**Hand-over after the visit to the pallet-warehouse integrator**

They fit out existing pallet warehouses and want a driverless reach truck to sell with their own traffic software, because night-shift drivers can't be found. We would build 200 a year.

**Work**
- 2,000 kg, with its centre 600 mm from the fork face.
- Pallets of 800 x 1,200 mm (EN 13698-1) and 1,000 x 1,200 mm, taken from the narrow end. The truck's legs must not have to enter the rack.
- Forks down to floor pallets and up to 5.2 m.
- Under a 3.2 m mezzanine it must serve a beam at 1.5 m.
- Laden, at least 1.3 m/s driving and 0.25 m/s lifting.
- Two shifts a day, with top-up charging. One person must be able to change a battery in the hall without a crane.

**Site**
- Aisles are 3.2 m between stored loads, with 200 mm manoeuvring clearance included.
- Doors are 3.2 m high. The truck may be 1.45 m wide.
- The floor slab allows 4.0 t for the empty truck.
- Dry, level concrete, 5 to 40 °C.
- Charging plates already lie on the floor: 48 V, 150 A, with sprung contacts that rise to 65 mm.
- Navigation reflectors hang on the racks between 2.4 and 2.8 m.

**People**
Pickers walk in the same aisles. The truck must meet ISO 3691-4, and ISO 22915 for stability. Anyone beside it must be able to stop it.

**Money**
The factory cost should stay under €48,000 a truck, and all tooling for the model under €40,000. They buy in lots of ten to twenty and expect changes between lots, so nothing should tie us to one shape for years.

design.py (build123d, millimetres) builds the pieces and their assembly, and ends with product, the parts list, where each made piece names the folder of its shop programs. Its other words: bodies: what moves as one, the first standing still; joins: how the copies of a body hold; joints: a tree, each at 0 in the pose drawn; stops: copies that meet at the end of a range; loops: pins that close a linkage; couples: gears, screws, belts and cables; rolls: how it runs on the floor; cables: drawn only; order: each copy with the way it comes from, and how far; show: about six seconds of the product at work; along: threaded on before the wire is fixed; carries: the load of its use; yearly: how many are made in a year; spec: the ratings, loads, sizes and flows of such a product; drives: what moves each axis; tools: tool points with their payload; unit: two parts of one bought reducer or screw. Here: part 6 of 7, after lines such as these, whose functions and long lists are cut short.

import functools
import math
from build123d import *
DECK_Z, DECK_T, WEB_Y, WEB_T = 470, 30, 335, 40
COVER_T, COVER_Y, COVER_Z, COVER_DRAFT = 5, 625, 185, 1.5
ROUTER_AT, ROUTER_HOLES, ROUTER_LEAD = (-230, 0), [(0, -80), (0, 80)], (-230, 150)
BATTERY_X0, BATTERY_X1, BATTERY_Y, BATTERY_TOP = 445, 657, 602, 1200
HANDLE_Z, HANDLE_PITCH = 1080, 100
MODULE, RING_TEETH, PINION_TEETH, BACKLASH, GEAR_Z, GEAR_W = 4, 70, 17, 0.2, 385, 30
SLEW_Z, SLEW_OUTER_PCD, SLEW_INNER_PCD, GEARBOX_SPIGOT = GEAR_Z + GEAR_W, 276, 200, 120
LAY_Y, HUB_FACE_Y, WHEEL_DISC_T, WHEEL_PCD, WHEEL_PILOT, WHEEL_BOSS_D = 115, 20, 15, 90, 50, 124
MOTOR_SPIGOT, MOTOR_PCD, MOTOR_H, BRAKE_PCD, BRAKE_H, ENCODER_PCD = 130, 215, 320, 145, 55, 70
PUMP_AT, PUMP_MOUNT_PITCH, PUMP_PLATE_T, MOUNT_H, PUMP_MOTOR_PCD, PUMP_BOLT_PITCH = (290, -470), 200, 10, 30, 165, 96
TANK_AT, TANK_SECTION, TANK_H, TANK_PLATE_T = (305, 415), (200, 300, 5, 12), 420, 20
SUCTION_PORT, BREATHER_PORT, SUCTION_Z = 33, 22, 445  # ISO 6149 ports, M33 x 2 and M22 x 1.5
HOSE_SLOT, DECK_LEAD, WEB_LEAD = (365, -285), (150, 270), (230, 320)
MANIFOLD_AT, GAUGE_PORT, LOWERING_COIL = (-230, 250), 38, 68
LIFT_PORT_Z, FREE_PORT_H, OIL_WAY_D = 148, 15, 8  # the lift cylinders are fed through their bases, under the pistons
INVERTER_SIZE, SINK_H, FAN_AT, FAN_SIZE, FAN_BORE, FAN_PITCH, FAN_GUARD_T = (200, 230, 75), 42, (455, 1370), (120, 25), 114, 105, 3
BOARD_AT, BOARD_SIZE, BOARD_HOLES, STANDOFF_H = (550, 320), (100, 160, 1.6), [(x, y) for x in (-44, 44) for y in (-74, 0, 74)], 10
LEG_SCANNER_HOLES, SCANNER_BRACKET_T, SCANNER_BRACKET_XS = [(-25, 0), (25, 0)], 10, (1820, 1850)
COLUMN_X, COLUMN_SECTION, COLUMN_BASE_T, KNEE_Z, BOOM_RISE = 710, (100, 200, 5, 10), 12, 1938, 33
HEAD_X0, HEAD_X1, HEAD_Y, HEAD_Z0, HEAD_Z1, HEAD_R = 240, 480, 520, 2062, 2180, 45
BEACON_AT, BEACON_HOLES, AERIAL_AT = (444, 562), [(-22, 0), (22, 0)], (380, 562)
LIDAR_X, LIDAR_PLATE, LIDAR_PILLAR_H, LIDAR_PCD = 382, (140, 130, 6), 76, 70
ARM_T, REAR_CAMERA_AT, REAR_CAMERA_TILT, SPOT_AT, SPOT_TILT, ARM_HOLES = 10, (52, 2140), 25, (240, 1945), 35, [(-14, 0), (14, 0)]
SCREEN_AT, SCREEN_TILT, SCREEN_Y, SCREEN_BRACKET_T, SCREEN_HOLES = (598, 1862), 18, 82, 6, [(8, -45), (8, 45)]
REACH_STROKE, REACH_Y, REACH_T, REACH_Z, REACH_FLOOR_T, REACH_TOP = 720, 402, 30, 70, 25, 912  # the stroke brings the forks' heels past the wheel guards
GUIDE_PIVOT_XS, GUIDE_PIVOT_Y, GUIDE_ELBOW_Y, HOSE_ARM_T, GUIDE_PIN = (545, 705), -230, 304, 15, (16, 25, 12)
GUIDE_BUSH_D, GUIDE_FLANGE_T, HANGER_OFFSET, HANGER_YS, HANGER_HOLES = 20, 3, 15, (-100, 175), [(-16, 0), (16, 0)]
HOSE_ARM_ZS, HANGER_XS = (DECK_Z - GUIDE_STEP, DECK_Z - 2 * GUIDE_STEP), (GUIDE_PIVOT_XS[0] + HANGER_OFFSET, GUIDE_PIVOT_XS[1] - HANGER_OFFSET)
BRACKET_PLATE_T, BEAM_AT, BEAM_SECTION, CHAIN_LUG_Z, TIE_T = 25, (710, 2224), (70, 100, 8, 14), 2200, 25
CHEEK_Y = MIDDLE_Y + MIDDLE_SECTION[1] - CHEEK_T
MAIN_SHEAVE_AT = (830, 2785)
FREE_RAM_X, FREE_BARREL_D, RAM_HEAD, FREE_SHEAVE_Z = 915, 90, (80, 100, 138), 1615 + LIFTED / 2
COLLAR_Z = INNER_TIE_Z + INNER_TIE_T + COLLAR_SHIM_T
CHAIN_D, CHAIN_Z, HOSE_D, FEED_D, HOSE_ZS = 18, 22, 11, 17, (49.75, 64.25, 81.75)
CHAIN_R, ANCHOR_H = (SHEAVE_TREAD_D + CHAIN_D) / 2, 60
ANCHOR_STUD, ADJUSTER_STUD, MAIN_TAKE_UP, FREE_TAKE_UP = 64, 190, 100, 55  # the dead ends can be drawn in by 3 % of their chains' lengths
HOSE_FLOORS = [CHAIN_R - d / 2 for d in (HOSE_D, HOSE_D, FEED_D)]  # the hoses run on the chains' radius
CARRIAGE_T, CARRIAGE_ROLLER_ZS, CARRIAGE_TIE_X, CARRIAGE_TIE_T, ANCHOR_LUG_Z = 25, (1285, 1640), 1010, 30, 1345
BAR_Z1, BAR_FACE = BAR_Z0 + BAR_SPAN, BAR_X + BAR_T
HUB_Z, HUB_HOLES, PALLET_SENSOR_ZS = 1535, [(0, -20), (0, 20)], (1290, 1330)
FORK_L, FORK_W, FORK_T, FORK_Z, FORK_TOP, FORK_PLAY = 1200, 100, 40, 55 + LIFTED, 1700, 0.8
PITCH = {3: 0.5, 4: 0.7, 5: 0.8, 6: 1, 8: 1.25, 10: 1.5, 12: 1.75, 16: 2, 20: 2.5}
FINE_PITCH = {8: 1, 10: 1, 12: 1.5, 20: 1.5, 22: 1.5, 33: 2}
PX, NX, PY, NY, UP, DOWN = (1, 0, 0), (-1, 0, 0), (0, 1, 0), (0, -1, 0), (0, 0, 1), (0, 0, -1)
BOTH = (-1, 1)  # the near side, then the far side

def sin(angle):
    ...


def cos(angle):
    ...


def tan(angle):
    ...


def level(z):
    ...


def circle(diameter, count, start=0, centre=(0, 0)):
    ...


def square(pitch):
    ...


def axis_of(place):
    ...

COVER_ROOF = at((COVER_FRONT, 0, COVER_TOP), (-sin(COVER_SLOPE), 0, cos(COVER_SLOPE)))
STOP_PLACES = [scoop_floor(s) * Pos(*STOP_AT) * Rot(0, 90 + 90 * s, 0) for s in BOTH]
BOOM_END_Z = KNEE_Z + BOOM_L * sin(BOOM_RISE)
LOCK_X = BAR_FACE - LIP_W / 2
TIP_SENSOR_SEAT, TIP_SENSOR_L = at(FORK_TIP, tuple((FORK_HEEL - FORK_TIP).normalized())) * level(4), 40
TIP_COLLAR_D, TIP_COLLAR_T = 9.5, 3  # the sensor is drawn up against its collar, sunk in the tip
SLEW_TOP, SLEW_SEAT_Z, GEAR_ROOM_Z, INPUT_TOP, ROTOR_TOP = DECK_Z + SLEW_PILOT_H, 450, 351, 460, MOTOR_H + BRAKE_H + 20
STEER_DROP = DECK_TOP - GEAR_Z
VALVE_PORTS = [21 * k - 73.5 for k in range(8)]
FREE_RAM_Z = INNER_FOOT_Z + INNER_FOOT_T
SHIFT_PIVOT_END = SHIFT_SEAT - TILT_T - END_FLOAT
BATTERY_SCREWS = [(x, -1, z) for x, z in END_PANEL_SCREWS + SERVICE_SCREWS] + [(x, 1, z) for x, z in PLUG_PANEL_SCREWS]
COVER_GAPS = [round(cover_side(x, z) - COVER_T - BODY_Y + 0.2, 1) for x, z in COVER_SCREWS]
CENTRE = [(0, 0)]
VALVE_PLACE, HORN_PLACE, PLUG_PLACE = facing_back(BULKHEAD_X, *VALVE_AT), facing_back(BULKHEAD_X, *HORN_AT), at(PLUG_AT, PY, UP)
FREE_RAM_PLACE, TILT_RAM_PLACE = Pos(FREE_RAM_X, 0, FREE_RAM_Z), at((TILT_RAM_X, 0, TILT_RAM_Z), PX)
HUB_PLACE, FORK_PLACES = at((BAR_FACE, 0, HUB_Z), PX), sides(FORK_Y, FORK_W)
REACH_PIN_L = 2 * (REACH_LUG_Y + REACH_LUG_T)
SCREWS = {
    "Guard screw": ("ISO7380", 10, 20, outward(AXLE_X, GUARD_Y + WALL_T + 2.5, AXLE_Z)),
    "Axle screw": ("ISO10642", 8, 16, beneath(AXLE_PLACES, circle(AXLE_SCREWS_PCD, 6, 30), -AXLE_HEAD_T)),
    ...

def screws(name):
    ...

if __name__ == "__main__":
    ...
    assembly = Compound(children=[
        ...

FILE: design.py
        *screws("Hub screw"),  # Hub screw
        *screws("Backrest bolt"),  # Backrest bolt
    ])


# ---------------------------------------------------------------- parts list
S235, S355, C45, CRMO, IRON = "mild steel S235", "structural steel S355", "steel C45", "alloy steel 42CrMo4", "ductile iron"
ALUMINIUM, BRONZE, ACETAL, ABS, FR4 = "aluminium 5052-H32", "phosphor bronze", "acetal (POM)", "ABS", "FR4"
GREY, PANEL_GREY, BLACK_PAINT, GREEN, BUMPER, TAN = "#45474b paint", "#33343b paint", "black paint", "#8fd264 plastic", "#2c2e31 rubber", "#a9815a plastic"
BLACK, RED, YELLOW, STEEL, ZINC, BLACKENED = "black plastic", "#c0281e plastic", "#e0c040 plastic", "steel", "zinc steel", "blackened steel"
YELLOW_ZINC = "brass"
SHIFT_CYLINDER, TILT_CYLINDER = "double-acting hydraulic cylinder 50/22 x 100 with position sensor and spherical rod eye GE25", "double-acting hydraulic cylinder 70/24 x 37 with trunnions"
REACH_CYLINDER = f"double-acting hydraulic cylinder 50/30 x {REACH_STROKE} with trunnions and spherical rod eye"
SLEWING_RING, FOLLOWER = "four-point slewing bearing 160 x 300 x 58", "cam follower KR26-PP, M10 x 1"
COMBINED_ROLLER, GUIDE_ROLLER = "combined mast roller bearing 45 x 119.5 x 38 with side roller", "mast guide roller bearing 45 x 119.5 x 29"
GEARBOX, STEERING_MOTOR = "helical bevel drive gearbox 20:1", "steering servo motor 48 V 600 W with planetary gearbox 70:1 and absolute safety encoder"


def made(material, finish):
    return {"material": material, "finish": finish}


def bought(name, finish=None, grams=None, material=None, threads=None):
    return {key: value for key, value in dict(bought=name, finish=finish, grams=grams, material=material, threads=threads).items() if value}


def thread(size, start, end, male=False, fine=False):
    return {"male": male, "d": size, "pitch": (FINE_PITCH if fine else PITCH)[size], "from": start, "to": end}


def taps(size, points, z0, z1, fine=False):
    return [thread(size, (x, y, z0), (x, y, z1), False, fine) for x, y in points]


def stud(size, z0, z1, fine=False):
    return [thread(size, (0, 0, z0), (0, 0, z1), True, fine)]


BATTERY_THREADS = [thread(6, (x, s * BATTERY_Y, z), (x, s * (BATTERY_Y - 16), z)) for x, s, z in BATTERY_SCREWS]
FORK_THREADS = [thread(20, (LOCK_X, FORK_TOP, FORK_W / 2), (LOCK_X, BAR_Z1, FORK_W / 2), fine=True),
                thread(8, *[tuple((TIP_SENSOR_SEAT * level(z)).position) for z in (TIP_COLLAR_T, TIP_SENSOR_L + 3)], fine=True)]

# Name: copies, the body that they move with (or the bodies that share them in equal runs), what it is.
PARTS = {
    "Floor plate": (1, "frame", made(S355, GREY)),
    "Leg channel": (2, "frame", made(S355, GREY)),
    "Leg cap": (2, "frame", made(S355, GREY)),
    "Wheel wall": (2, "frame", made(S355, GREY)),
    "Wheel arch": (2, "frame", made(S355, GREY)),
    "Arch pad": (2, "frame", made(S235, GREY)),
    "Wheel guard": (2, "frame", made(S355, GREY)),
    "Side plate": (2, "frame", made(S355, GREY)),
    "Deck web": (2, "frame", made(S355, GREY)),
    "Deck": (1, "frame", made(S355, GREY)),
    "Rear bulkhead": (1, "frame", made(S355, GREY)),
    "Front bulkhead": (1, "frame", made(S355, GREY)),
    "Equipment tray": (1, "frame", made(S235, GREY)),
    "Tower top": (1, "frame", made(S355, GREY)),
    "Battery rail": (2, "frame", made(S235, GREY)),
    "Follower stud": (10, "frame", bought(FOLLOWER, STEEL, 30, threads=stud(10, 0, -23, True))),
    "Follower roller": (10, "frame", bought(FOLLOWER, STEEL, 30)),
    "Battery guide": (2, "frame", made(S235, GREY)),
    "Stability foot": (2, "frame", made(S355, GREY)),
    "Deck grommet": (2, "frame", bought("push-in cable grommet 70 mm", "black rubber", 20, "rubber")),
    "Web grommet": (2, "frame", bought("push-in cable grommet 80 mm", "black rubber", 28, "rubber")),
    "Tray grommet": (2, "frame", bought("push-in cable grommet 30 mm", "black rubber", 3, "rubber")),
    "Lead grommet": (5, ["frame", "frame", "reach carriage", "reach carriage", "frame"], bought("push-in cable grommet 14 mm", "black rubber", 2, "rubber")),
    "Guide grommet": (1, "frame", bought("push-in cable grommet 20 mm", "black rubber", 2, "rubber")),
    "Load hub": (2, ["near load wheel", "far load wheel"], made(IRON, BLACK_PAINT)),
    "Load tyre": (2, ["near load wheel", "far load wheel"], bought("polyurethane press-on tyre 300 x 100 x 230", TAN, 3000, "TPU")),
    "Load band": (2, ["near load wheel", "far load wheel"], bought("polyurethane press-on tyre 300 x 100 x 230", BLACKENED, 2900, S235)),
    "Wheel bearing inner": (4, "frame", bought("ball bearing 6308-2RS", STEEL, 230)),
    "Wheel bearing outer": (4, ["near load wheel", "far load wheel"], bought("ball bearing 6308-2RS", STEEL, 400)),
    "Wheel spacer": (4, "frame", made(S355, BLACKENED)),
    "Wheel shim": (4, "frame", bought("shim ring DIN 988 40 x 50 x 1", STEEL, 5)),
    "Wheel sleeve": (2, "frame", made(S355, BLACKENED)),
    "Load axle": (2, "frame", made(CRMO, BLACKENED)),
    "Guard washer": (2, "frame", bought("large washer ISO 7093 for M10", ZINC, 12)),

    "Gearbox case": (1, "drive unit", bought(GEARBOX, BLACK_PAINT, 42000, "cast iron", taps(10, circle(SLEW_INNER_PCD, 8, 22.5), GEAR_Z, GEAR_Z - 19))),
    "Gearbox input": (1, "traction rotor", bought(GEARBOX, STEEL, 1200)),
    "Gearbox layshaft": (1, "layshaft", bought(GEARBOX, STEEL, 2800)),
    "Gearbox output": (1, "drive wheel", bought(GEARBOX, STEEL, 6000, threads=taps(12, circle(WHEEL_PCD, 5), HUB_FACE_Y, HUB_FACE_Y + 15.5))),
    "Drive rim": (1, "drive wheel", made(IRON, BLACK_PAINT)),
    "Drive tyre": (1, "drive wheel", bought("polyurethane press-on tyre 343 x 140 x 270", TAN, 5100, "TPU")),
    "Drive band": (1, "drive wheel", bought("polyurethane press-on tyre 343 x 140 x 270", BLACKENED, 4700, S235)),
    "Ring gear": (1, "drive unit", made(CRMO, BLACKENED)),
    "Slew inner": (1, "drive unit", bought(SLEWING_RING, STEEL, 9000)),
    "Slew outer": (1, "frame", bought(SLEWING_RING, STEEL, 7000, threads=taps(10, circle(SLEW_OUTER_PCD, 8, 22.5), SLEW_TOP, SLEW_TOP - 26))),
    "Traction stator": (1, "frame", bought("AC traction motor 48 V 6.5 kW, 37 Nm at 1670 rpm", BLACK_PAINT, 34000, threads=taps(8, circle(BRAKE_PCD, 3), MOTOR_H, MOTOR_H - 20))),
    "Traction rotor": (1, "traction rotor", bought("AC traction motor 48 V 6.5 kW, 37 Nm at 1670 rpm", STEEL, 13000)),
    "Brake body": (1, "frame", bought("spring-applied disc brake 24 V 50 W 80 Nm", "zinc steel", 6500, threads=taps(4, circle(ENCODER_PCD, 2, 90), BRAKE_H, BRAKE_H - 14))),
    "Brake disc": (1, "traction rotor", bought("spring-applied disc brake 24 V 50 W 80 Nm", STEEL, 500)),
    "Motor encoder": (1, "frame", bought("safety encoder 24 V, 1024 lines, hollow shaft, two outputs", BLACK, 250)),
    "Steering motor": (1, "frame", bought(STEERING_MOTOR, "aluminium", 8000)),
    "Steering output": (1, "steering pinion", bought(STEERING_MOTOR, STEEL, 1100, threads=taps(10, CENTRE, 0.5 - STEER_DROP, 26 - STEER_DROP))),
    "Pinion key": (1, "steering pinion", bought("parallel key DIN 6885 B 8x7x25", STEEL, 11)),
    "Steering pinion": (1, "steering pinion", made(CRMO, BLACKENED)),
    "End washer": (6, ["middle mast", "middle mast", "free ram", "free ram", "steering pinion", "tilt frame"], made(S235, ZINC)),
    "Rubber mount": (4, "frame", bought("anti-vibration mount 40 x 30 M8", "black rubber", 80, threads=stud(8, 0, -18) + taps(8, CENTRE, MOUNT_H, MOUNT_H - 14))),
    "Pump plate": (1, "frame", made(S235, GREY)),
    "Pump motor": (1, "frame", bought("AC pump motor 48 V 14 kW with speed sensor", BLACK_PAINT, 58000, threads=taps(10, circle(PUMP_MOTOR_PCD, 4) + circle(PUMP_BOLT_PITCH, 2, 90), 0, 22))),
    "Gear pump": (1, "frame", bought("hydraulic gear pump 19 cm3 210 bar", "aluminium", 4200)),
    "Tank base": (1, "frame", made(S235, GREY)),
    "Tank shell": (1, "frame", made(S235, GREY)),
    "Tank lid": (1, "frame", made(S235, GREY)),
    "Suction strainer": (1, "frame", bought("suction strainer M33 x 2 with O-ring and DN25 elbow", "zinc steel", 550, threads=stud(SUCTION_PORT, 0, TANK_PLATE_T, True))),
    "Return filter": (1, "frame", bought("tank-top return filter 80 l/min with O-ring and outlet tube", "aluminium", 1490)),
    "Breather": (1, "frame", bought("filler breather cap M22 x 1.5 with O-ring and dipstick", RED, 90, threads=stud(BREATHER_PORT, 0, -18, True))),
    "Valve block": (1, "frame", bought("solenoid valve block 24 V, 4 functions with load-holding valves and a lowering seat valve, 60 l/min 210 bar", "zinc steel", 14400,
                                       threads=[thread(12, (GAUGE_PORT, 55, 45), (GAUGE_PORT, 41, 45), fine=True)])),
    "Pressure sensor": (1, "frame", bought("pressure transducer 250 bar, M12 x 1.5, 24 V, CAN", STEEL, 90, threads=stud(12, 0, -12, True))),
    "Control panel": (1, "frame", made(ALUMINIUM, "aluminium")),
    "Heat sink": (2, "frame", bought("finned heat sink 200 x 230 x 42 with cross-flow fan 24 V 8 W", "aluminium", 2600)),
    "Inverter": (2, "frame", bought("AC motor controller 48 V 450 A, CAN, with brake and fan outputs and safe torque off", BLACK, 3800)),
    "Fan": (2, "frame", bought("axial fan 120 x 25, 24 V 7 W, 190 m3/h, with M4 inserts", BLACK, 180, threads=taps(4, square(FAN_PITCH), 0, 14))),
    "Fan guard": (2, "frame", bought("finger guard for a 120 mm fan", BLACK, 25)),
    "Steering driver": (1, "frame", bought("steering controller 48 V 50 A, CAN", BLACK, 900)),
    "Converter": (1, "frame", bought("DC-DC converter 48 V to 24 V 500 W", "aluminium", 1600)),
    "Contactor": (1, "frame", bought("main contactor 48 V 600 A, coil 24 V", BLACK, 1200)),
    "Main fuse": (1, "frame", bought("fuse 500 A 80 V in its holder", BLACK, 200)),
    "Minus bar": (1, "frame", bought("insulated busbar 600 A with three M10 studs", BLACK, 300)),
    "Steering fuse": (1, "frame", bought("fuse 63 A 80 V in its holder", BLACK, 180)),
    "Logic fuse": (1, "frame", bought("fuse 20 A 80 V in its holder", BLACK, 180)),
    "Charge fuse": (1, "frame", bought("fuse 200 A 80 V in its holder", BLACK, 190)),
    "Charge contactor": (1, "frame", bought("contactor 48 V 250 A, coil 24 V", BLACK, 700)),
    "Horn": (1, "frame", bought("voice sounder 24 V 10 W", BLACK, 300)),
    "Computer": (1, "frame", bought("fanless vehicle computer 24 V 60 W with Ethernet switch and CAN", "aluminium", 3200)),
    "Safety controller": (1, "frame", bought("two-channel safety controller 24 V 8 W with speed and angle monitor", YELLOW, 700)),
    "Board pillar": (6, "frame", bought("hexagon spacer M3 x 10", "brass", 2, threads=stud(3, 0, -6) + taps(3, CENTRE, STANDOFF_H, STANDOFF_H - 7.5))),
    "Interface board": (1, "frame", made(FR4, "green")),
    "Corner scanner": (2, "frame", bought("safety laser scanner 24 V 4 W", BLACK, 700)),
    "Scanner bracket": (2, "frame", made(S235, GREY)),
    "Leg scanner": (2, "frame", bought("safety laser scanner 24 V 4 W with plug head", BLACK, 700, threads=taps(5, LEG_SCANNER_HOLES, 0, -12))),
    "Charging shoe": (1, "frame", bought("charging contact plate 48 V 150 A", "copper", 1100)),
    "Distance sensor": (1, "frame", bought("laser distance sensor 24 V 2 W, 8 m", BLACK, 120)),
    "Home switch": (1, "frame", bought("flat inductive safety switch 24 V, two OSSD outputs, on within 10 mm", YELLOW, 90)),
    "Leg switch": (1, "frame", bought("flat proximity switch 24 V", BLACK, 25)),
    "Marker lamp": (2, "frame", bought("LED side marker lamp 24 V 3 W", "white plastic", 160)),
    "Rear edge rail": (1, "frame", bought("aluminium C rail 50 x 8 for a safety edge, bent to order", "aluminium", 1000, "aluminium 6061-T6")),
    "Side edge rail": (2, "frame", bought("aluminium C rail 50 x 8 x 1260 for a safety edge", "aluminium", 800, "aluminium 6061-T6")),
    "Rear bumper": (1, "frame", bought("contact safety edge 50 x 25 with clip foot and end caps, curved", BUMPER, 1100, "rubber")),
    "Side bumper": (2, "frame", bought("contact safety edge 50 x 25 x 1260 with clip foot and end caps", BUMPER, 800, "rubber")),
    "Battery": (1, "frame", bought("LiFePO4 traction battery 48 V 300 Ah in a steel case, with BMS protection, thermistors and a DIN 640 A socket", BLACK_PAINT, 330000, threads=BATTERY_THREADS)),
    "Battery plug": (1, "frame", bought("battery plug DIN 640 A with pilot contacts and grip", BLACK, 1100)),
    "Battery panel": (1, "frame", made(S235, PANEL_GREY)),
    "Service cover": (1, "frame", made(S235, PANEL_GREY)),
    "Service cap": (1, "frame", bought("push-in blanking plug 40 mm", "black rubber", 12, "rubber")),
    "Plug panel": (1, "frame", made(S235, PANEL_GREY)),
    "Handle": (1, "frame", bought("bridge handle 100 mm, M6", YELLOW, 70, threads=taps(6, [(s * HANDLE_PITCH / 2, 0) for s in BOTH], 0, 12))),
    "Battery lock": (2, "frame", made(S355, GREY)),
    "Rear cover": (1, "frame", made(ABS, GREEN)),
    "Upper cover spacer": (2, "frame", bought(f"rubber spacer 18 x {COVER_GAPS[0]}", "black rubber", 3, "rubber")),
    "Middle cover spacer": (2, "frame", bought(f"rubber spacer 18 x {COVER_GAPS[1]}", "black rubber", 1, "rubber")),
    "Lower cover spacer": (2, "frame", bought(f"rubber spacer 18 x {COVER_GAPS[2]}", "black rubber", 2, "rubber")),
    "Cover washer": (6, "frame", bought("large washer ISO 7093 for M6", BLACKENED, 3)),
    "Stop head": (2, "frame", bought("emergency stop mushroom head 40, M22", RED, 35, threads=stud(22, 0, -24, True))),
    "Stop contacts": (2, "frame", bought("switch contact block 2 NC with ring nut M22", BLACK, 40, threads=taps(22, CENTRE, -COVER_T, -26, True))),
    "Hood bracket": (2, "frame", made(S235, ZINC)),
    "Radio": (1, "frame", bought("Wi-Fi and 5G router 24 V 8 W", BLACK, 600, threads=taps(5, ROUTER_HOLES, 0, 12))),
    "Top hood": (1, "frame", made(ABS, GREEN)),
    "Column base": (1, "frame", made(S235, GREY)),
    "Column": (1, "frame", made(S235, GREY)),
    "Boom": (1, "frame", made(S235, GREY)),
    "Head front": (1, "frame", made(S235, GREY)),
    "Head roof": (1, "frame", made(S235, GREY)),
    "Head end": (2, "frame", made(S235, GREY)),
    "Head lid": (1, "frame", made(S235, GREY)),
    "Near lamp shelf": (1, "frame", made(S235, GREY)),
    "Far lamp shelf": (1, "frame", made(S235, GREY)),
    "Lidar post": (1, "frame", made(S235, GREY)),
    "Lidar foot": (1, "frame", made(S235, GREY)),
    "Camera arm": (1, "frame", made(S355, GREY)),
    "Screen bracket": (2, "frame", made(S235, GREY)),
    "Lidar pillar": (4, "frame", bought("hexagon spacer M6 x 76", BLACKENED, 45, threads=stud(6, 0, -8) + taps(6, CENTRE, LIDAR_PILLAR_H, LIDAR_PILLAR_H - 15))),
    "Lidar plate": (1, "frame", made(S235, GREY)),
    "Lidar": (1, "frame", bought("navigation lidar 24 V 10 W, Ethernet", BLACK, 900, threads=taps(6, circle(LIDAR_PCD, 4, 45), 0, 14))),
    "Beacon": (2, "frame", bought("LED beacon lamp 24 V 4 W", "#1e78e6 plastic", 180, threads=taps(4, BEACON_HOLES, 0, 12))),
    "Aerial": (2, "frame", bought("Wi-Fi stub aerial, M8 stud", BLACK, 40, threads=stud(8, 0, -13))),
    "Aerial nut": (2, "frame", bought("ISO4032 M8")),
    "Rear camera": (1, "frame", bought("3D obstacle camera 24 V 6 W", BLACK, 400, threads=taps(4, ARM_HOLES, 0, 12))),
    "Spot lamp": (1, "frame", bought("blue LED spot lamp 24 V 6 W", BLACK, 250, threads=taps(4, ARM_HOLES, 0, 11))),
    "Screen": (1, "frame", bought("7 inch touch screen 24 V 8 W", BLACK, 900, threads=taps(5, SCREEN_HOLES, 0, 12) + taps(5, SCREEN_HOLES, 2 * SCREEN_Y, 2 * SCREEN_Y - 12))),
    "Post grommet": (1, "frame", bought("push-in cable grommet 25 mm", "black rubber", 2, "rubber")),
    "Head grommet": (1, "frame", bought("push-in cable grommet 18 mm", "black rubber", 1, "rubber")),
    "End grommet": (2, "frame", bought("push-in cable grommet 20 mm", "black rubber", 2, "rubber")),
    "Gland": (1, "frame", bought("cable gland M12 x 1.5", BLACK, 6, threads=stud(12, 0, -8, True))),
    "Key switch": (1, "frame", bought("key selector head, M22", BLACK, 45, threads=stud(22, 0, -24, True))),
    "Key contacts": (1, "frame", bought("switch contact block 1 NO with ring nut M22", BLACK, 35, threads=taps(22, CENTRE, -COLUMN_SECTION[2], -26, True))),
    "Reach barrel": (1, "frame", bought(REACH_CYLINDER, BLACK_PAINT, 9500)),
    "Reach rod": (1, "reach carriage", bought(REACH_CYLINDER, "chrome", 4900)),
    "Trunnion block": (2, "frame", made(S355, GREY)),
    "Reach lug": (2, "reach carriage", made(S355, GREY)),
    "Reach pin": (1, "reach carriage", bought("shoulder screw ISO 7379 20 x 50, M16", BLACKENED, 230, threads=stud(16, -REACH_PIN_L, -REACH_PIN_L - 22))),
    "Reach rod nut": (1, "reach carriage", bought("ISO4032 M16")),
    "Rear hose arm": (1, "rear hose arm", made(S235, GREY)),
    "Front hose arm": (1, "front hose arm", made(S235, GREY)),
    "Hose arm lug": (1, "reach carriage", made(S355, GREY)),
    "Hose arm bush": (3, ["rear hose arm", "front hose arm", "front hose arm"], bought("flanged sintered bronze bush 16 x 20 x 25", "bronze", 25)),
    "Hose arm pin": (3, ["frame", "rear hose arm", "reach carriage"], bought("shoulder screw ISO 7379 16 x 25, M12", BLACKENED, 90, threads=stud(12, -GUIDE_PIN[1], -GUIDE_PIN[1] - 18))),
    "Hose hanger": (4, ["rear hose arm", "front hose arm"], bought("hinged hose and cable hanger 38 x 70, M6", BLACK, 70, threads=taps(6, HANGER_HOLES, 0, -14))),
    "Reach side": (2, "reach carriage", made(S355, GREY)),
    "Reach floor": (1, "reach carriage", made(S355, GREY)),
    "Reach wall": (1, "reach carriage", made(S355, GREY)),
    "Reach ledge": (2, "reach carriage", made(S235, GREY)),
    "Plate stub": (8, ["reach carriage", "fork carriage"], made(S355, STEEL)),
    "Long stub": (4, "middle mast", made(S355, STEEL)),
    "Short stub": (4, "inner mast", made(S355, STEEL)),
    "Roller shim": (16, ["reach carriage", "middle mast", "fork carriage", "inner mast"], bought("shim ring DIN 988 45 x 55 x 1", STEEL, 6)),
    "Roller inner": (12, ["reach carriage", "middle mast", "fork carriage"], bought(COMBINED_ROLLER, STEEL, 750)),
    "Roller outer": (12, ["reach carriage", "middle mast", "fork carriage"], bought(COMBINED_ROLLER, STEEL, 2100)),
    "Narrow roller inner": (4, "inner mast", bought(GUIDE_ROLLER, STEEL, 420)),
    "Narrow roller outer": (4, "inner mast", bought(GUIDE_ROLLER, STEEL, 1450)),
    "Load sensor": (2, "reach carriage", bought("photoelectric sensor 24 V 1 W", "grey plastic", 110)),
    "Lift manifold": (1, "reach carriage", bought("hydraulic four-way manifold G1/2 with swivel inlet", ZINC, 1500)),
    "Mast pin": (2, "reach carriage", made(CRMO, YELLOW_ZINC)),
    "Cap shim": (4, "reach carriage", bought("shim pack 13 x 24 x 2.5", STEEL, 6)),
    "Foot shim": (2, "reach carriage", bought("shim pack 17 x 40 x 2.5", STEEL, 20)),
    "Foot bolt washer": (2, "reach carriage", bought("ISO7089 M16")),
    "Thrust nut": (2, "reach carriage", bought("ISO4032 M16")),
    "Near outer rail": (1, "reach carriage", made(S355, GREY)),
    "Far outer rail": (1, "reach carriage", made(S355, GREY)),
    "Mast side": (2, "reach carriage", made(S355, GREY)),
    "Mast foot": (1, "reach carriage", made(S355, GREY)),
    "Outer tie": (1, "reach carriage", made(S355, GREY)),
    "Mast cap": (2, "reach carriage", made(S355, GREY)),
    "Cap gusset": (2, "reach carriage", made(S355, GREY)),
    "Top bracket": (2, "reach carriage", made(S355, GREY)),
    "Top beam": (1, "reach carriage", made(S355, GREY)),
    "Beam pad": (2, "reach carriage", made(S355, GREY)),
    "Chain lug": (2, "reach carriage", made(S355, GREY)),
    "Cylinder clamp": (2, "reach carriage", made(S355, GREY)),
    "Lift barrel": (2, "reach carriage", bought("hydraulic plunger lift cylinder 50 x 1700", BLACK_PAINT, 17200, threads=taps(12, CENTRE, 0, 26))),
    "Lift rod": (2, "middle mast", bought("hydraulic plunger lift cylinder 50 x 1700", "chrome", 36800)),
    "Mast stop box": (2, "reach carriage", bought("emergency stop switch in a box, 2 NC", "light grey plastic", 170)),
    "Mast stop button": (2, "reach carriage", bought("emergency stop switch in a box, 2 NC", RED, 30)),
    "Cable clip": (4, "reach carriage", bought("cable clip 6 mm, M4", BLACK, 2)),
    "Mast switch": (1, "reach carriage", bought("inductive safety switch 24 V", BLACK, 150)),
    "Wire eye": (1, "reach carriage", bought("eye bolt M6", ZINC, 20, threads=stud(6, 0, -12))),
    "Middle rail": (4, "middle mast", made(S355, GREY)),
    "Middle foot": (1, "middle mast", made(S355, GREY)),
    "Sheave cheek": (2, "middle mast", made(S355, GREY)),
    "Middle head": (1, "middle mast", made(S355, GREY)),
    "Rod holder": (2, "middle mast", made(S355, GREY)),
    "Rod socket": (2, "middle mast", made(S355, GREY)),
    "Sheave axle": (4, ["middle mast", "free ram"], made(S355, STEEL)),
    "Sheave bearing inner": (4, ["middle mast", "free ram"], bought("double-row ball bearing 3208-2RS", STEEL, 220)),
    "Sheave bearing outer": (4, ["sheave 1", "sheave 2", "sheave 3", "sheave 4"], bought("double-row ball bearing 3208-2RS", STEEL, 380)),
    "Chain sheave": (4, ["sheave 1", "sheave 2", "sheave 3", "sheave 4"], made(C45, BLACKENED)),
    "Hose pulley": (4, ["sheave 1", "sheave 2", "sheave 3", "sheave 4"], made(ACETAL, BLACK)),
    "Chain adjuster": (4, ["reach carriage", "inner mast"], bought(f"adjustable leaf chain anchor BL634, M16 x {ADJUSTER_STUD}", BLACKENED, 520, threads=stud(16, 0, -ADJUSTER_STUD))),
    "Adjuster nut": (12, ["reach carriage", "inner mast"], bought("ISO4032 M16")),
    "Chain anchor": (4, ["inner mast", "fork carriage"], bought("leaf chain anchor BL634, M16", BLACKENED, 330, threads=stud(16, -10, -ANCHOR_STUD))),
    "Anchor nut": (8, ["inner mast", "fork carriage"], bought("ISO4032 M16")),
    "Inner rail": (2, "inner mast", made(S355, GREY)),
    "Inner foot": (1, "inner mast", made(S355, GREY)),
    "Inner tie": (1, "inner mast", made(S355, GREY)),
    "Inner head": (1, "inner mast", made(S355, GREY)),
    "Free barrel": (1, "inner mast", bought("hydraulic free-lift cylinder 70 x 1150", BLACK_PAINT, 19600, threads=taps(12, CENTRE, 0, 26))),
    "Free ram": (1, "free ram", bought("hydraulic free-lift cylinder 70 x 1150", "chrome", 20000)),
    "Collar shim": (2, "inner mast", bought("shim pack 11 x 24 x 4", STEEL, 11)),
    "Ram head": (1, "free ram", made(S355, GREY)),
    "Chain guard": (1, "free ram", made(S235, GREY)),
    "Carriage side": (2, "fork carriage", made(S355, GREY)),
    "Carriage tie": (1, "fork carriage", made(S355, GREY)),
    "Anchor lug": (2, "fork carriage", made(S355, GREY)),
    "Slack chain switch": (2, "fork carriage", bought("slack-chain plunger safety switch 24 V, two contacts, M20 x 1.5 with lock nut", STEEL, 140, threads=stud(20, 0, -CARRIAGE_TIE_T - 5, True))),
    "Height encoder": (1, "fork carriage", bought("draw-wire sensor 7.5 m with two-channel absolute safety encoder, 24 V 2 W, CAN", "aluminium", 1500)),
    "Tilt bush": (2, "fork carriage", made(BRONZE, "bronze")),
    "Tilt barrel": (1, "tilt barrel", bought(TILT_CYLINDER, BLACK_PAINT, 2800)),
    "Tilt rod": (1, "tilt rod", bought(TILT_CYLINDER, "chrome", 800)),
    "Tilt eye bush": (1, "tilt rod", bought("steel-backed PTFE plain bush 25 x 28 x 40", "bronze", 38)),
    "Tilt pin": (1, "tilt frame", made(CRMO, STEEL)),
    "Tilt block": (2, "fork carriage", made(S355, GREY)),
    "Trunnion bush": (2, "fork carriage", bought("steel-backed PTFE plain bush 30 x 34 x 20", "bronze", 30)),
    "Tilt pin washer": (1, "tilt frame", bought("large washer ISO 7093 for M10", ZINC, 12)),
    "Tilt shaft": (1, "tilt frame", made(CRMO, STEEL)),
    "Tilt frame": (1, "tilt frame", made(S355, GREY)),
    "Tilt lug": (2, "tilt frame", made(S355, GREY)),
    "Tilt ear": (2, "tilt frame", made(S355, GREY)),
    "Shift pad": (1, "tilt frame", made(BRONZE, "bronze")),
    "Tilt sensor": (1, "tilt frame", bought("inclination sensor 24 V 1 W, CAN", BLACK, 110)),
    "Shift barrel": (1, "tilt frame", bought(SHIFT_CYLINDER, BLACK_PAINT, 3000, threads=[thread(10, (SHIFT_PIVOT_END, 0, 0), (SHIFT_PIVOT_END + 26, 0, 0))])),
    "Shift rod": (1, "fork carrier", bought(SHIFT_CYLINDER, "chrome", 1000)),
    "Shift ball": (1, "fork carrier", bought(SHIFT_CYLINDER, STEEL, 60)),
    "Shift pin": (1, "fork carrier", made(CRMO, ZINC)),
    "Fork bar": (2, "fork carrier", made(S355, GREY)),
    "Carrier post": (2, "fork carrier", made(S355, GREY)),
    "Centre post": (1, "fork carrier", made(S355, GREY)),
    "Carrier hook": (2, "fork carrier", made(S355, GREY)),
    "Hook liner": (2, "fork carrier", made(BRONZE, "bronze")),
    "Carrier keeper": (2, "fork carrier", made(S355, GREY)),
    "Grease nipple": (6, ["fork carriage", "fork carrier", "fork carrier"], bought("grease nipple DIN 71412 A M6", ZINC, 3, threads=stud(6, 0, -5.5))),
    "Fork camera": (1, "fork carrier", bought("3D pallet camera 24 V 6 W", BLACK, 350)),
    "Sensor hub": (3, ["fork carrier", "fork carriage", "reach carriage"], bought("sensor distribution box 24 V, four ports", BLACK, 90)),
    "Pallet sensor": (1, "fork carrier", bought("pallet-in-place photoelectric sensor 24 V 1 W on its strap", BLACK, 380)),
    "Fork": (2, "fork carrier", bought("forged fork ISO 2328 2B, 100 x 40 x 1200, 1250 kg at 600, drilled for a tip sensor", GREY, 50000, CRMO, FORK_THREADS)),
    "Tip sensor": (2, "fork carrier", bought("photoelectric fork-tip sensor M8 x 1, 24 V 0.5 W", STEEL, 12, threads=stud(8, TIP_COLLAR_T, TIP_SENSOR_L, True))),
    "Lock pin": (2, "fork carrier", bought("spring index plunger M20 x 1.5, pin 10", BLACKENED, 130, threads=stud(20, 0, -33, True))),
    "Backrest side": (2, "fork carrier", made(S235, GREY)),
    "Backrest bar": (2, "fork carrier", made(S235, GREY)),
    "Backrest slat": (5, "fork carrier", made(S235, GREY)),
}
SCREW_BODIES = {
    "Wheel bolt": "drive wheel",
    "Ring gear bolt": "drive unit",
    "Pinion bolt": "steering pinion",
    "Reach unit screw": "reach carriage", "Manifold screw": "reach carriage", "Mast cap bolt": "reach carriage", "Mast foot bolt": "reach carriage", "Pin keeper screw": "reach carriage", "Mast stop screw": "reach carriage", "Lift cylinder bolt": "reach carriage", "Clamp bolt": "reach carriage",
    "Mast thrust screw": "reach carriage", "Mast switch screw": "reach carriage", "Clip screw": "reach carriage",
    "Hanger screw": ["rear hose arm", "front hose arm"],
    "Rod set screw": "middle mast",
    "Free cylinder bolt": "inner mast", "Collar bolt": "inner mast",
    "Ram set screw": "free ram", "Chain guard bolt": "free ram",
    "Sheave bolt": ["middle mast", "free ram"],
    "Pulley screw": ["sheave 1", "sheave 2", "sheave 3", "sheave 4"],
    "Tilt cylinder bolt": "fork carriage", "Height encoder screw": "fork carriage",
    "Hub screw": ["fork carrier", "fork carriage"],
    "Shaft set screw": "tilt frame", "Pad screw": "tilt frame", "Tilt sensor screw": "tilt frame", "Shift barrel bolt": "tilt frame", "Tilt pin screw": "tilt frame", "Pin set screw": "tilt frame",
    "Liner screw": "fork carrier", "Keeper bolt": "fork carrier", "Fork camera screw": "fork carrier", "Pallet sensor screw": "fork carrier", "Shift pin screw": "fork carrier", "Backrest bolt": "fork carrier",
}
PARTS.update({name: (len(places), SCREW_BODIES.get(name, "frame"), bought(f"{standard} M{size}x{length}")) for name, (standard, size, length, places) in SCREWS.items()})


def each(name):
    """The copies that "Deck", "Plate stub-2" or "Plate stub-5..8" stands for."""
    piece, _, numbers = name.partition("-")
    first, _, last = numbers.partition("..")
    return [f"{piece}-{k}" for k in range(int(first or 1), int(last or first or PARTS[piece][0]) + 1)]


def bodies():
    found = {"frame": []}
    for name, (count, owners, _) in PARTS.items():
        owners = [owners] if isinstance(owners, str) else owners
        for k, copy in enumerate(each(name)):
            found.setdefault(owners[k * len(owners) // count], []).append(copy)
    return found


def join(how, host, *others):
    """Each copy is joined to its partner on the same side."""
    pairs = []
    for other in others:
        few, many = sorted((each(host), each(other)), key=len)
        pairs += [[few[k * len(few) // len(many)], copy, how] for k, copy in enumerate(many)]
    return pairs


def weld(host, *others):
    """MAG welds, made in a fixture before painting."""
    return join("weld", host, *others)


JOINS = [
    *weld("Floor plate", "Leg channel", "Deck web", "Stability foot", "Wheel arch"), *weld("Leg channel", "Leg cap", "Wheel wall"), *weld("Wheel arch", "Wheel wall", "Wheel guard", "Arch pad"),
    *weld("Side plate", "Leg cap", "Wheel arch", "Deck", "Rear bulkhead", "Front bulkhead", "Tower top"), *weld("Deck", "Deck web", "Rear bulkhead", "Front bulkhead"),
    *weld("Equipment tray", "Rear bulkhead", "Side plate"), *weld("Front bulkhead", "Tower top", "Battery guide"),
    *weld("Tank shell", "Tank base", "Tank lid"),
    *weld("Column", "Column base", "Boom", "Screen bracket"), *weld("Head front", "Boom", "Head roof", "Head end"), *weld("Head roof", "Head end", "Lidar post", "Camera arm"),
    *weld("Head end-1", "Near lamp shelf"), *weld("Head end-2", "Far lamp shelf"), *weld("Lidar post", "Lidar foot"),
    *weld("Reach side", "Reach floor", "Reach wall", "Reach ledge", "Plate stub-1..4"), *weld("Reach wall", "Reach floor", "Hose arm lug"), *weld("Mast foot", "Reach lug"), *weld("Reach lug-2", "Reach rod nut"),
    *weld("Near outer rail", "Mast foot", "Mast side-1", "Top bracket-1"), *weld("Far outer rail", "Mast foot", "Mast side-2", "Top bracket-2"),
    *weld("Mast side", "Mast foot", "Outer tie", "Mast cap", "Cap gusset"), *weld("Top bracket", "Top beam", "Beam pad", "Chain lug"), *weld("Top beam", "Chain lug"),
    *weld("Middle rail-2", "Middle rail-1", "Long stub-1..2", "Sheave cheek-1"), *weld("Middle rail-4", "Middle rail-3", "Long stub-3..4", "Sheave cheek-2"),
    *weld("Middle foot", "Middle rail"), *weld("Sheave cheek", "Middle head", "Rod holder", "Sheave axle-1..2"), *weld("Rod holder", "Rod socket"),
    *weld("Inner rail", "Inner foot", "Inner tie", "Inner head", "Short stub"), *weld("Ram head", "Sheave axle-3..4"),
    *weld("Carriage side", "Carriage tie", "Anchor lug", "Plate stub-5..8"), *weld("Carriage tie", "Anchor lug"), *weld("Tilt frame", "Tilt lug", "Tilt ear"),
    *weld("Fork bar-1", "Carrier post", "Centre post"), *weld("Fork bar-2", "Carrier post", "Centre post", "Carrier hook"),
    *weld("Backrest bar-1", "Backrest side", "Backrest slat"), *weld("Backrest bar-2", "Backrest side", "Backrest slat"),
    *join("press", "Load hub", "Load band", "Wheel bearing outer"), *join("press", "Drive rim", "Drive band"),
    *join("press", "Roller inner-1..4", "Plate stub-1..4"), *join("press", "Roller inner-5..8", "Long stub"),
    *join("press", "Roller inner-9..12", "Plate stub-5..8"), *join("press", "Narrow roller inner", "Short stub"),
    *join("press", "Sheave axle", "Sheave bearing inner"), *join("press", "Chain sheave", "Sheave bearing outer"),
    *join("press", "Carriage side", "Tilt bush"), *join("press", "Tilt rod", "Tilt eye bush"), *join("press", "Tilt block", "Trunnion bush"),
    *join("press", "Rear hose arm", "Hose arm bush-1"), *join("press", "Front hose arm", "Hose arm bush-2..3"),
    *join("press", "Traction rotor", "Gearbox input", "Brake disc"),
    *join("press", "Battery", "Battery plug"),  # held by its contacts' springs, and pulled by hand without tools
    *join("press", "Deck", "Deck grommet"), *join("press", "Deck web", "Web grommet"), *join("press", "Equipment tray", "Tray grommet"), *join("press", "Head end", "End grommet"),
    *join("press", "Side plate", "Lead grommet-1..2"), *join("press", "Reach side", "Lead grommet-3..4"), *join("press", "Front bulkhead", "Lead grommet-5"), *join("press", "Battery guide-2", "Guide grommet"),
    *join("snap", "Rear edge rail", "Rear bumper"), *join("snap", "Side edge rail", "Side bumper"),
    *join("press", "Service cover", "Service cap"), *join("press", "Lidar post", "Post grommet"), *join("press", "Head roof", "Head grommet"), *join("rests", "Battery", "Follower roller"),
]


# ---------------------------------------------------------------- order of assembly
def put(name, way=UP, travel=300):
    """Each copy comes from that way. OUT and IN are across the truck, for pieces whose first half of copies is on the near side."""
    names = each(name)
    sided = lambda v, k: [v[0], v[1] * (-1 if 2 * k < len(names) else 1), v[2]] if isinstance(v, list) else v
    if isinstance(way[0], (tuple, list)):
        return [{"put": [copy], "path": [sided(move, k) for move in way]} for k, copy in enumerate(names)]
    return [{"put": [copy], "from": sided(way, k), "travel": travel} for k, copy in enumerate(names)]


def unit(names, way=UP, travel=300):
    """The parts of one bought unit, which come together."""
    steps = zip(*[put(name, way, travel) for name in names])
    return [{**parts[0], "put": [step["put"][0] for step in parts]} for parts in steps]


def fit(*names):
    """Screws go in along their own axes."""
    return [{"put": [copy], "from": axis_of(SCREWS[piece][3][int(number) - 1]), "travel": SCREWS[piece][2] + 10}
            for name in names for copy in each(name) for piece, number in [copy.split("-")]]


def group(name, steps, way=UP, travel=300):
    """Built aside, then put in as one."""
    move = {"path": way} if isinstance(way[0], (tuple, list)) else {"from": way, "travel": travel}
    return [{"group": name, "steps": steps}, {"put": ["@" + name], **move}]


def rollers(first):
    rings = [f"Roller {ring}-{first}..{first + 3}" if first < 13 else f"Narrow roller {ring}" for ring in ("inner", "outer")]
    return [*put(f"Roller shim-{first}..{first + 3}", OUT, 40), *unit(rings, OUT, 40)]


def anchors(first):
    return [*put(f"Chain anchor-{first}..{first + 1}", UP, 70), *put(f"Anchor nut-{2 * first - 1}..{2 * first + 2}", DOWN, 45)]


def adjusters(first):
    """Each goes in with its upper lock nut on; the two nuts below set the chain's length."""
    return [step for k in (first, first + 1) for step in (*group(f"chain adjuster {k}", [*put(f"Chain adjuster-{k}"), *put(f"Adjuster nut-{3 * k - 2}", DOWN, 150)], UP, 130),
                                                          *put(f"Adjuster nut-{3 * k - 1}..{3 * k}", DOWN, 110))]


def sheave(k, way):
    """With its bearing and hose pulley; it passes behind the rails and is pushed onto its axle."""
    steps = [*put(f"Chain sheave-{k}"), *unit([f"Sheave bearing {ring}-{k}" for ring in ("inner", "outer")], way, 40), *put(f"Hose pulley-{k}", way, 20), *fit(f"Pulley screw-{3 * k - 2}..{3 * k}")]
    return [*group(f"sheave {k}", steps, [(0, 40 * way[1], 0), (-250, 0, 0)]), *put(f"End washer-{k}", way, 64), *put(f"Sheave bolt-{k}", way, 80)]


def load_wheel(k, out):
    bearing = lambda n, way: unit([f"Wheel bearing {ring}-{n}" for ring in ("inner", "outer")], way, 40)
    steps = [*put(f"Load hub-{k}"), *unit([f"Load tyre-{k}", f"Load band-{k}"], out, 120), *bearing(2 * k - 1, (0, -out[1], 0)), *put(f"Wheel sleeve-{k}", out, 120), *bearing(2 * k, out),
             *put(f"Wheel spacer-{2 * k - 1}", (0, -out[1], 0), 20), *put(f"Wheel spacer-{2 * k}", out, 20)]
    return [*group(f"load wheel {k}", steps, DOWN, 250), *put(f"Wheel shim-{2 * k - 1}..{2 * k}", DOWN, 200)]


def hose_arm_steps(name, bushes, hangers, screws):
    return [*put(name), *put(f"Hose arm bush-{bushes}", DOWN, 30), *put(f"Hose hanger-{hangers}", DOWN, 20), *fit(f"Hanger screw-{screws}")]


def battery_rail(k, inward):
    """It goes in through the hatch with its rollers on."""
    return group(f"battery rail {k}", [*put(f"Battery rail-{k}"), *unit([f"Follower {part}-{5 * k - 4}..{5 * k}" for part in ("stud", "roller")], inward, 30)], [(0, 0, 1), (0, -1300, 0)])


OUT, IN = [0, 1, 0], [0, -1, 0]
FRAME_STEPS = [
    *put("Floor plate"), *put("Stability foot", DOWN), *put("Leg channel"), *put("Wheel wall"), *put("Wheel arch", OUT), *put("Wheel guard", OUT), *put("Arch pad"), *put("Deck web"), *put("Deck"),
    *put("Leg cap", UP, 100), *put("Rear bulkhead"), *put("Side plate", UP, 1500), *put("Equipment tray"), *put("Battery guide", PX), *put("Front bulkhead", PX), *put("Tower top"),
    *put("Deck grommet", UP, 50), *put("Web grommet", OUT, 60), *put("Tray grommet", UP, 20), *put("Lead grommet-1..2", IN, 30), *put("Lead grommet-5", NX, 30), *put("Guide grommet", UP, 20),
    *battery_rail(1, PX), *battery_rail(2, NX), *fit("Rail screw"), *put("Fan", [(-160, 0, 0), (0, 0, 300)]), *put("Fan guard", PX, 30), *fit("Fan screw")]
DRIVE_STEPS = [
    *unit(["Gearbox case", "Gearbox input", "Gearbox layshaft", "Gearbox output"]),
    *group("drive wheel", [*put("Drive rim"), *unit(["Drive tyre", "Drive band"], NY, 160)], NY, 200), *fit("Wheel bolt"),
    *put("Ring gear"), *unit(["Slew inner", "Slew outer"]), *fit("Ring gear bolt")]
PUMP_STEPS = [*put("Pump motor"), *put("Pump plate", DOWN), *fit("Pump motor bolt"), *put("Gear pump", DOWN), *fit("Pump bolt")]
TANK_STEPS = [*put("Tank base"), *put("Tank shell"), *put("Tank lid"), *put("Suction strainer", DOWN, 120), *put("Return filter", UP, 400), *fit("Filter bolt"), *put("Breather")]
REACH_STEPS = [*put("Reach floor"), *put("Reach wall"), *put("Reach side", OUT), *put("Reach ledge", OUT), *put("Hose arm lug", NX), *put("Plate stub-1..4", OUT, 40), *rollers(1),
               *group("front hose arm", hose_arm_steps("Front hose arm", "2..3", "3..4", "5..8"), NX), *put("Hose arm pin-3", DOWN, 60), *fit("Mast thrust screw"), *put("Thrust nut", PX, 40),
               *put("Lead grommet-3..4", IN, 30), *put("Sensor hub-3"), *put("Wire eye", UP, 20), *put("Load sensor", OUT), *put("Lift manifold", NX), *fit("Reach unit screw", "Manifold screw")]
REACH_RAM_STEPS = [*unit(["Reach barrel", "Reach rod"]), *put("Trunnion block", OUT, 40)]
TILT_RAM_STEPS = [*unit(["Tilt barrel", "Tilt rod"]), *put("Tilt eye bush", NY, 50),
                  *[step for k, way in ((1, NY), (2, PY)) for step in group(f"tilt block {k}", [*put(f"Tilt block-{k}"), *put(f"Trunnion bush-{k}", way, 30)], way, 30)]]
TILT_STEPS = [*put("Tilt frame"), *put("Tilt lug", NX), *put("Tilt ear", NX), *put("Shift pad", PX), *fit("Pad screw"), *put("Tilt sensor", NX), *fit("Tilt sensor screw"),
              *unit(["Shift barrel", "Shift rod", "Shift ball"], PX), *put("End washer-6", NX, 30), *fit("Shift barrel bolt")]
CARRIAGE_STEPS = [
    *put("Carriage tie"), *put("Carriage side", OUT), *put("Anchor lug", NX), *put("Plate stub-5..8", OUT, 40), *put("Tilt bush", IN, 40), *put("Grease nipple-1..2", PX, 20), *rollers(9), *anchors(3),
    *put("Slack chain switch", PX, 60), *put("Height encoder", PX, 60), *put("Sensor hub-2", PX, 30), *fit("Height encoder screw", "Hub screw-3..4"),
    *group("tilt cylinder", TILT_RAM_STEPS, PX), *fit("Tilt cylinder bolt"), *group("tilt frame", TILT_STEPS, PX), *put("Tilt shaft", NY, 400), *fit("Shaft set screw"),
    *put("Tilt pin", NY, 450), *put("Tilt pin washer", PY, 20), *fit("Tilt pin screw", "Pin set screw")]
INNER_STEPS = [
    *put("Inner foot"), *put("Inner rail", PX), *put("Inner tie", NX), *put("Inner head", NX), *put("Short stub", OUT, 40), *rollers(13), *anchors(1), *adjusters(3),
    *unit(["Free barrel", "Free ram"], [(0, 0, 1), (300, 0, 0)]), *fit("Free cylinder bolt"), *put("Collar shim", NX, 50), *fit("Collar bolt"),
    *group("ram head", [*put("Ram head"), *put("Sheave axle-3..4", OUT, 40)], UP, 60), *fit("Ram set screw"), *sheave(3, NY), *sheave(4, PY), *put("Chain guard", UP, 50), *fit("Chain guard bolt"),
    *group("fork carriage", CARRIAGE_STEPS, DOWN, 1700)]
MIDDLE_STEPS = [
    *put("Middle foot"), *put("Middle rail", PX), *put("Long stub", OUT, 40), *put("Sheave cheek", NX), *put("Sheave axle-1..2", IN, 40), *put("Rod holder", OUT), *put("Rod socket", DOWN),
    *put("Middle head"), *rollers(5), *group("inner frame", INNER_STEPS, UP, 2900), *sheave(1, PY), *sheave(2, NY)]
MAST_STEPS = [
    *put("Mast foot"), *put("Reach lug"), *put("Reach rod nut", PY, 40), *put("Near outer rail"), *put("Far outer rail"), *put("Mast side", OUT), *put("Outer tie", NX), *put("Mast cap", OUT), *put("Cap gusset", OUT),
    *put("Top bracket", OUT), *put("Top beam", NX), *put("Chain lug"), *put("Beam pad", OUT), *adjusters(1), *put("Mast switch"), *fit("Mast switch screw"),
    *unit(["Lift barrel", "Lift rod"], [(0, 0, 80), [0, -150, 0], (400, 0, 0)]), *fit("Lift cylinder bolt"),
    *put("Cylinder clamp", UP, 800), *fit("Clamp bolt"), *group("middle frame", MIDDLE_STEPS, UP, 2600), *fit("Rod set screw"),
    *unit(["Mast stop box", "Mast stop button"], OUT), *fit("Mast stop screw"), *put("Cable clip", OUT, 30), *fit("Clip screw")]
CARRIER_STEPS = [*put("Fork bar-1"), *put("Carrier post"), *put("Centre post"), *put("Fork bar-2"), *put("Carrier hook", NX), *put("Hook liner", DOWN, 60), *fit("Liner screw"),
                 *put("Grease nipple-3..4", UP, 20), *put("Grease nipple-5..6", PX, 30), *put("Fork camera", PX), *put("Sensor hub-1", PX), *put("Pallet sensor", PX), *fit("Fork camera screw", "Hub screw-1..2", "Pallet sensor screw")]
BACKREST_STEPS = [*put("Backrest bar-1"), *put("Backrest slat"), *put("Backrest bar-2"), *put("Backrest side", OUT)]
HEAD_STEPS = [
    *put("Column base"), *put("Column"), *put("Screen bracket", NX), *put("Boom"), *put("Head front", NX), *put("Head end", NX), *put("Head roof"), *put("Near lamp shelf", NY), *put("Far lamp shelf", PY),
    *put("Camera arm", NX), *put("Lidar post"), *put("Lidar foot"), *put("Post grommet", PX, 30), *put("Head grommet", NX, 15), *put("End grommet", OUT, 20), *put("Lidar pillar"),
    *group("lidar", [*put("Lidar plate"), *put("Lidar"), *fit("Lidar screw")]), *fit("Lidar plate screw"),
    *put("Beacon"), *fit("Beacon screw"), *put("Aerial"), *put("Aerial nut", DOWN, 20), *put("Rear camera", NY), *put("Spot lamp", NY), *fit("Arm screw"), *put("Screen", (-1, 0, -0.4), 120), *fit("Screen screw"), *put("Gland", NY),
    *put("Key switch", PY, 50), *put("Key contacts", [(0, -30, 0), (-25, 0, 0), (0, 0, -200)]), *put("Head lid", DOWN, 50), *fit("Head lid screw")]
COVER_STEPS = [
    *put("Rear cover"), *put("Stop head", list(axis_of(STOP_PLACES[1])), 50), *put("Stop contacts", IN, 50), *put("Hood bracket"), *put("Radio"), *fit("Hood bracket screw", "Radio screw"),
    *put("Top hood", axis_of(COVER_ROOF)), *fit("Hood screw")]
ORDER = [
    *FRAME_STEPS,  # each weldment is painted before anything is fitted to it, and the frame stands on trestles until its wheels are in
    *group("rear hose arm", hose_arm_steps("Rear hose arm", "1", "1..2", "1..4"), [(0, 0, -5), (400, 0, 0)]), *put("Hose arm pin-1", DOWN, 60),
    *put("Corner scanner", NX), *put("Charging shoe", DOWN), *fit("Scanner screw"), *put("Distance sensor", UP, 100), *put("Home switch", PX, 50), *put("Leg switch", NY, 50), *fit("Reach sensor screw", "Leg switch screw"),
    *group("drive unit", DRIVE_STEPS, DOWN, 450), *fit("Slewing ring bolt"),
    *unit(["Steering motor", "Steering output"]), *fit("Steering motor bolt"), *put("Pinion key", PY, 8), *put("Steering pinion", DOWN, 350), *put("End washer-5", DOWN), *fit("Pinion bolt"),
    *unit(["Traction stator", "Traction rotor"]), *fit("Traction motor bolt"), *unit(["Brake body", "Brake disc"]), *fit("Brake bolt"), *put("Motor encoder"), *fit("Encoder screw"),
    *put("Rubber mount"), *group("pump unit", PUMP_STEPS), *fit("Pump mount bolt"), *group("tank", TANK_STEPS), *fit("Tank bolt"), *put("Valve block", NX), *fit("Valve bolt"),
    *put("Pressure sensor", UP, 30), *put("Control panel", NX), *fit("Panel bolt"), *put("Heat sink", NX), *put("Inverter", NX), *fit("Inverter screw"),
    *put("Steering driver", NX), *put("Converter", NX), *put("Contactor", NX), *put("Main fuse", NX), *put("Minus bar", NX), *put("Horn", NX, 60),
    *put("Steering fuse", NX), *put("Logic fuse", NX), *put("Charge fuse", NX), *put("Charge contactor", NX), *fit("Panel unit screw"),
    *put("Computer"), *put("Safety controller"), *fit("Tray unit screw"), *put("Board pillar"), *put("Interface board"), *fit("Board screw"),
    *load_wheel(1, NY), *load_wheel(2, PY), *put("Load axle", IN, 200), *fit("Axle screw"), *put("Guard washer", OUT, 20), *fit("Guard screw"),
    *group("reach carriage", REACH_STEPS, PX, 1600), *put("Hose arm pin-2", DOWN, 60),
    *put("Scanner bracket"), *fit("Scanner bracket screw"), *put("Leg scanner", PX, 120), *fit("Leg scanner screw"),
    *group("mast", MAST_STEPS, [(0, 0, 850), (600, 0, 0)]), *put("Mast pin", OUT, 100), *put("Cap shim", OUT, 50), *put("Foot shim", PX, 120), *put("Foot bolt washer", OUT, 20),
    *fit("Pin keeper screw", "Mast cap bolt", "Mast foot bolt"),
    *group("reach cylinder", REACH_RAM_STEPS, [(0, 0, 1), (-1000, 0, 0)]), *fit("Reach cylinder bolt"), *put("Reach pin", [(0, -190, 0), (500, 0, 0)]),
    *group("carrier", CARRIER_STEPS, [(0, 0, 38), (300, 0, 0)]), *put("Shift pin", PX, 70), *fit("Shift pin screw"), *put("Carrier keeper", DOWN, 60), *fit("Keeper bolt"),
    *put("Fork", OUT, 300), *put("Lock pin", UP, 60), *put("Tip sensor", tuple(-Vector(axis_of(FORK_PLACES[0] * TIP_SENSOR_SEAT))), 60), *group("backrest", BACKREST_STEPS), *fit("Backrest bolt"),
    *group("sensor head", HEAD_STEPS, [(0, 0, 5), (-600, 0, 0)]), *fit("Column bolt"), *put("Marker lamp", OUT), *fit("Marker screw"),
    *put("Rear edge rail", NX), *put("Side edge rail", OUT), *fit("Bumper screw"), *put("Rear bumper", NX, 350), *put("Side bumper", OUT),
    *put("Battery", NY, 1300), *group("battery panel", [*put("Battery panel"), *put("Handle", NY, 30), *fit("Handle screw")], NY, 60), *put("Service cover", NY, 30), *put("Service cap", NY, 20), *put("Plug panel", PY, 60),
    *fit("Battery panel screw"), *put("Battery lock", OUT), *fit("Battery lock screw"), *put("Battery plug", PY, 260),
    *put("Upper cover spacer", OUT), *put("Middle cover spacer", OUT), *put("Lower cover spacer", OUT), *group("cover", COVER_STEPS, NX, 700), *put("Cover washer", OUT), *fit("Cover screw", "Short cover screw")]

# ---------------------------------------------------------------- chains, hoses and cables
def run(diameter, finish, *corners):
    """A line through corners, each rounded to a little over three diameters. A name among them says which body holds the corners after it."""
    body, stops = "frame", []
    for corner in corners:
        if isinstance(corner, str):
            body = corner
        else:
            stops.append((body, Vector(corner)))
    ways = [(b[1] - a[1]).normalized() for a, b in zip(stops, stops[1:])]
    through = [(*stops[0], ways[0])]
    for (body, point), before, after in zip(stops[1:], ways, ways[1:]):
        back = BEND * diameter * tan(before.get_angle(after) / 2)
        through += [(body, point - before * back, before), (body, point + after * back, after)] if back > 1 else [(body, point, before)]
    through.append((*stops[-1], ways[-1]))
    return {"d": diameter, "finish": finish, "through": [[body, [round(c, 2) for c in point], [round(c, 4) for c in way]] for body, point, way in through]}


def point(place, x, y, z):
    return tuple((place * Pos(x, y, z)).position)


def over(centre, y, body, radius=CHAIN_R):
    """Half a turn over a sheave or pulley, from its rear to its front."""
    return [[body, [centre[0] + radius * cos(a), y, centre[1] + radius * sin(a)], [sin(a), 0, -cos(a)]] for a in range(180, -1, -45)]


def spliced(*lines):
    """One line from runs and wraps."""
    return {**lines[0], "through": [stop for line in lines for stop in (line["through"] if isinstance(line, dict) else line)]}


def jumper(diameter, finish, a, b, x):
    """Between two terminals on the control panel, out to x and back."""
    return run(diameter, finish, a, (x, *a[1:]), (x, *b[1:]), b)


def from_tray(a, y, x=250, z=1428):
    """Up from a socket on the equipment tray, and over the bulkhead into the rear bay at y."""
    return [a, (*a[:2], z), (380, y, z), (x, y, z)]


def on_tray(diameter, a, b, z=1390):
    return run(diameter, SHEATH, a, (*a[:2], z), (*b[:2], z), b)


def to_floor(a, s, k):
    """From the tray down the rear bay and through the deck, in lane k."""
    x, y = DECK_LEAD[0] + 10 * (k % 3 - 1), s * (DECK_LEAD[1] + 10 * (k // 3 - 1))
    return [*from_tray(a, y, 235), (x, y, 1080), (x, y, WEB_LEAD[1] + 80)]


def through_web(s, k):
    x, z = WEB_LEAD[0] + 10 * (k % 3 - 1), WEB_LEAD[1] + 10 * (k // 3 - 1)
    return [(x, s * (WEB_Y - 50), z), (x, s * (WEB_Y + WEB_T + 45), z)]


def up_the_column(a, k):
    """From the tray through the column and the boom into the head, in lane k."""
    x, y = COLUMN_X - 5, 14 * k - 49
    return [a, (*a[:2], 1400), (x, y, 1420), (x, y, KNEE_Z), (HEAD_X1 - 30, y, BOOM_END_Z + 18)]


def along_the_arms(a, lane):
    """From above the deck's slot, through the hangers of both hose arms. A lane is how far a line lies outward of a hanger's middle, and how far below its top."""
    out, drop = lane
    (rear, front), (high, low), far = (HANGER_XS[0] - out, HANGER_XS[1] + out), [z - drop for z in HOSE_ARM_ZS], GUIDE_ELBOW_Y + out
    return [(*a, 600), (*a, high), (rear, a[1], high), "rear hose arm", (rear, HANGER_YS[0], high), (rear, HANGER_YS[1] + 14, high), (rear, far, low),
            "front hose arm", (front, far, low), (front, HANGER_YS[1], low), (front, HANGER_YS[0] - 14, low)]


def from_valve(port):
    a = point(VALVE_PLACE, VALVE_PORTS[port], -71, 45)
    return [a, (*a[:2], 790)]


def in_slot(x, y):
    return (HOSE_SLOT[0] + x, HOSE_SLOT[1] + y)


def up_the_mast(diameter, finish, feed, s, groove, tail, aside=0):
    """Up the outer frame, over the middle frame's pulley, down to the inner frame's foot, and with a tail over the ram's pulley to the carriage. Two cables share the wide groove, each aside of its middle."""
    y, inner_y, radius = s * (CHEEK_Y - HOSE_ZS[groove] - aside), s * (RAM_HEAD[1] / 2 + HOSE_ZS[groove] + aside), HOSE_FLOORS[groove] + diameter / 2
    rear, front, low = MAIN_SHEAVE_AT[0] - radius, MAIN_SHEAVE_AT[0] + radius, FREE_RAM_Z + 60
    lines = [run(diameter, finish, *feed, (MAST_LANE, y, 640), (MAST_LANE, y, 1650), (rear, y, 1900), (rear, y, CHAIN_LUG_Z + 60)), over(MAIN_SHEAVE_AT, y, "middle mast", radius)]
    if not tail:
        return spliced(*lines, run(diameter, finish, "inner mast", (front, y, low + 200), (front, y, FREE_RAM_Z + FREE_PORT_H), point(FREE_RAM_PLACE, 0, -60, FREE_PORT_H)))
    lines.append(run(diameter, finish, "inner mast", (front, y, low + 200), (front, y, low + 20 * groove), (FREE_RAM_X - radius, inner_y, low + 20 * groove), (FREE_RAM_X - radius, inner_y, COLLAR_Z + 60)))
    return spliced(*lines, over((FREE_RAM_X, FREE_SHEAVE_Z), inner_y, "free ram", radius), run(diameter, finish, "fork carriage", (FREE_RAM_X + radius, inner_y, 1540), *tail((FREE_RAM_X + radius, inner_y))))


def to_mast(a, lane, window_y, then_z=480):
    """Along the hose arms and through the reach wall's window."""
    line = along_the_arms(a, lane)
    x, _, z = line[-1]
    return [*line, "reach carriage", (x, window_y, z), (MAST_LANE, window_y, z), (MAST_LANE, window_y, then_z)]


def to_fork_tip(s, fork):
    heel, sensor = [point(fork * TIP_SENSOR_SEAT, 0, 0, z) for z in (FORK_L + FORK_T + 24, TIP_SENSOR_L)]
    return run(4, SHEATH, "fork carrier", point(HUB_PLACE, s * 28, 8, 8), (BAR_FACE + 8, s * 85, HUB_Z + 8), (BAR_FACE + 8, s * 85, FORK_Z + 45), heel, sensor)
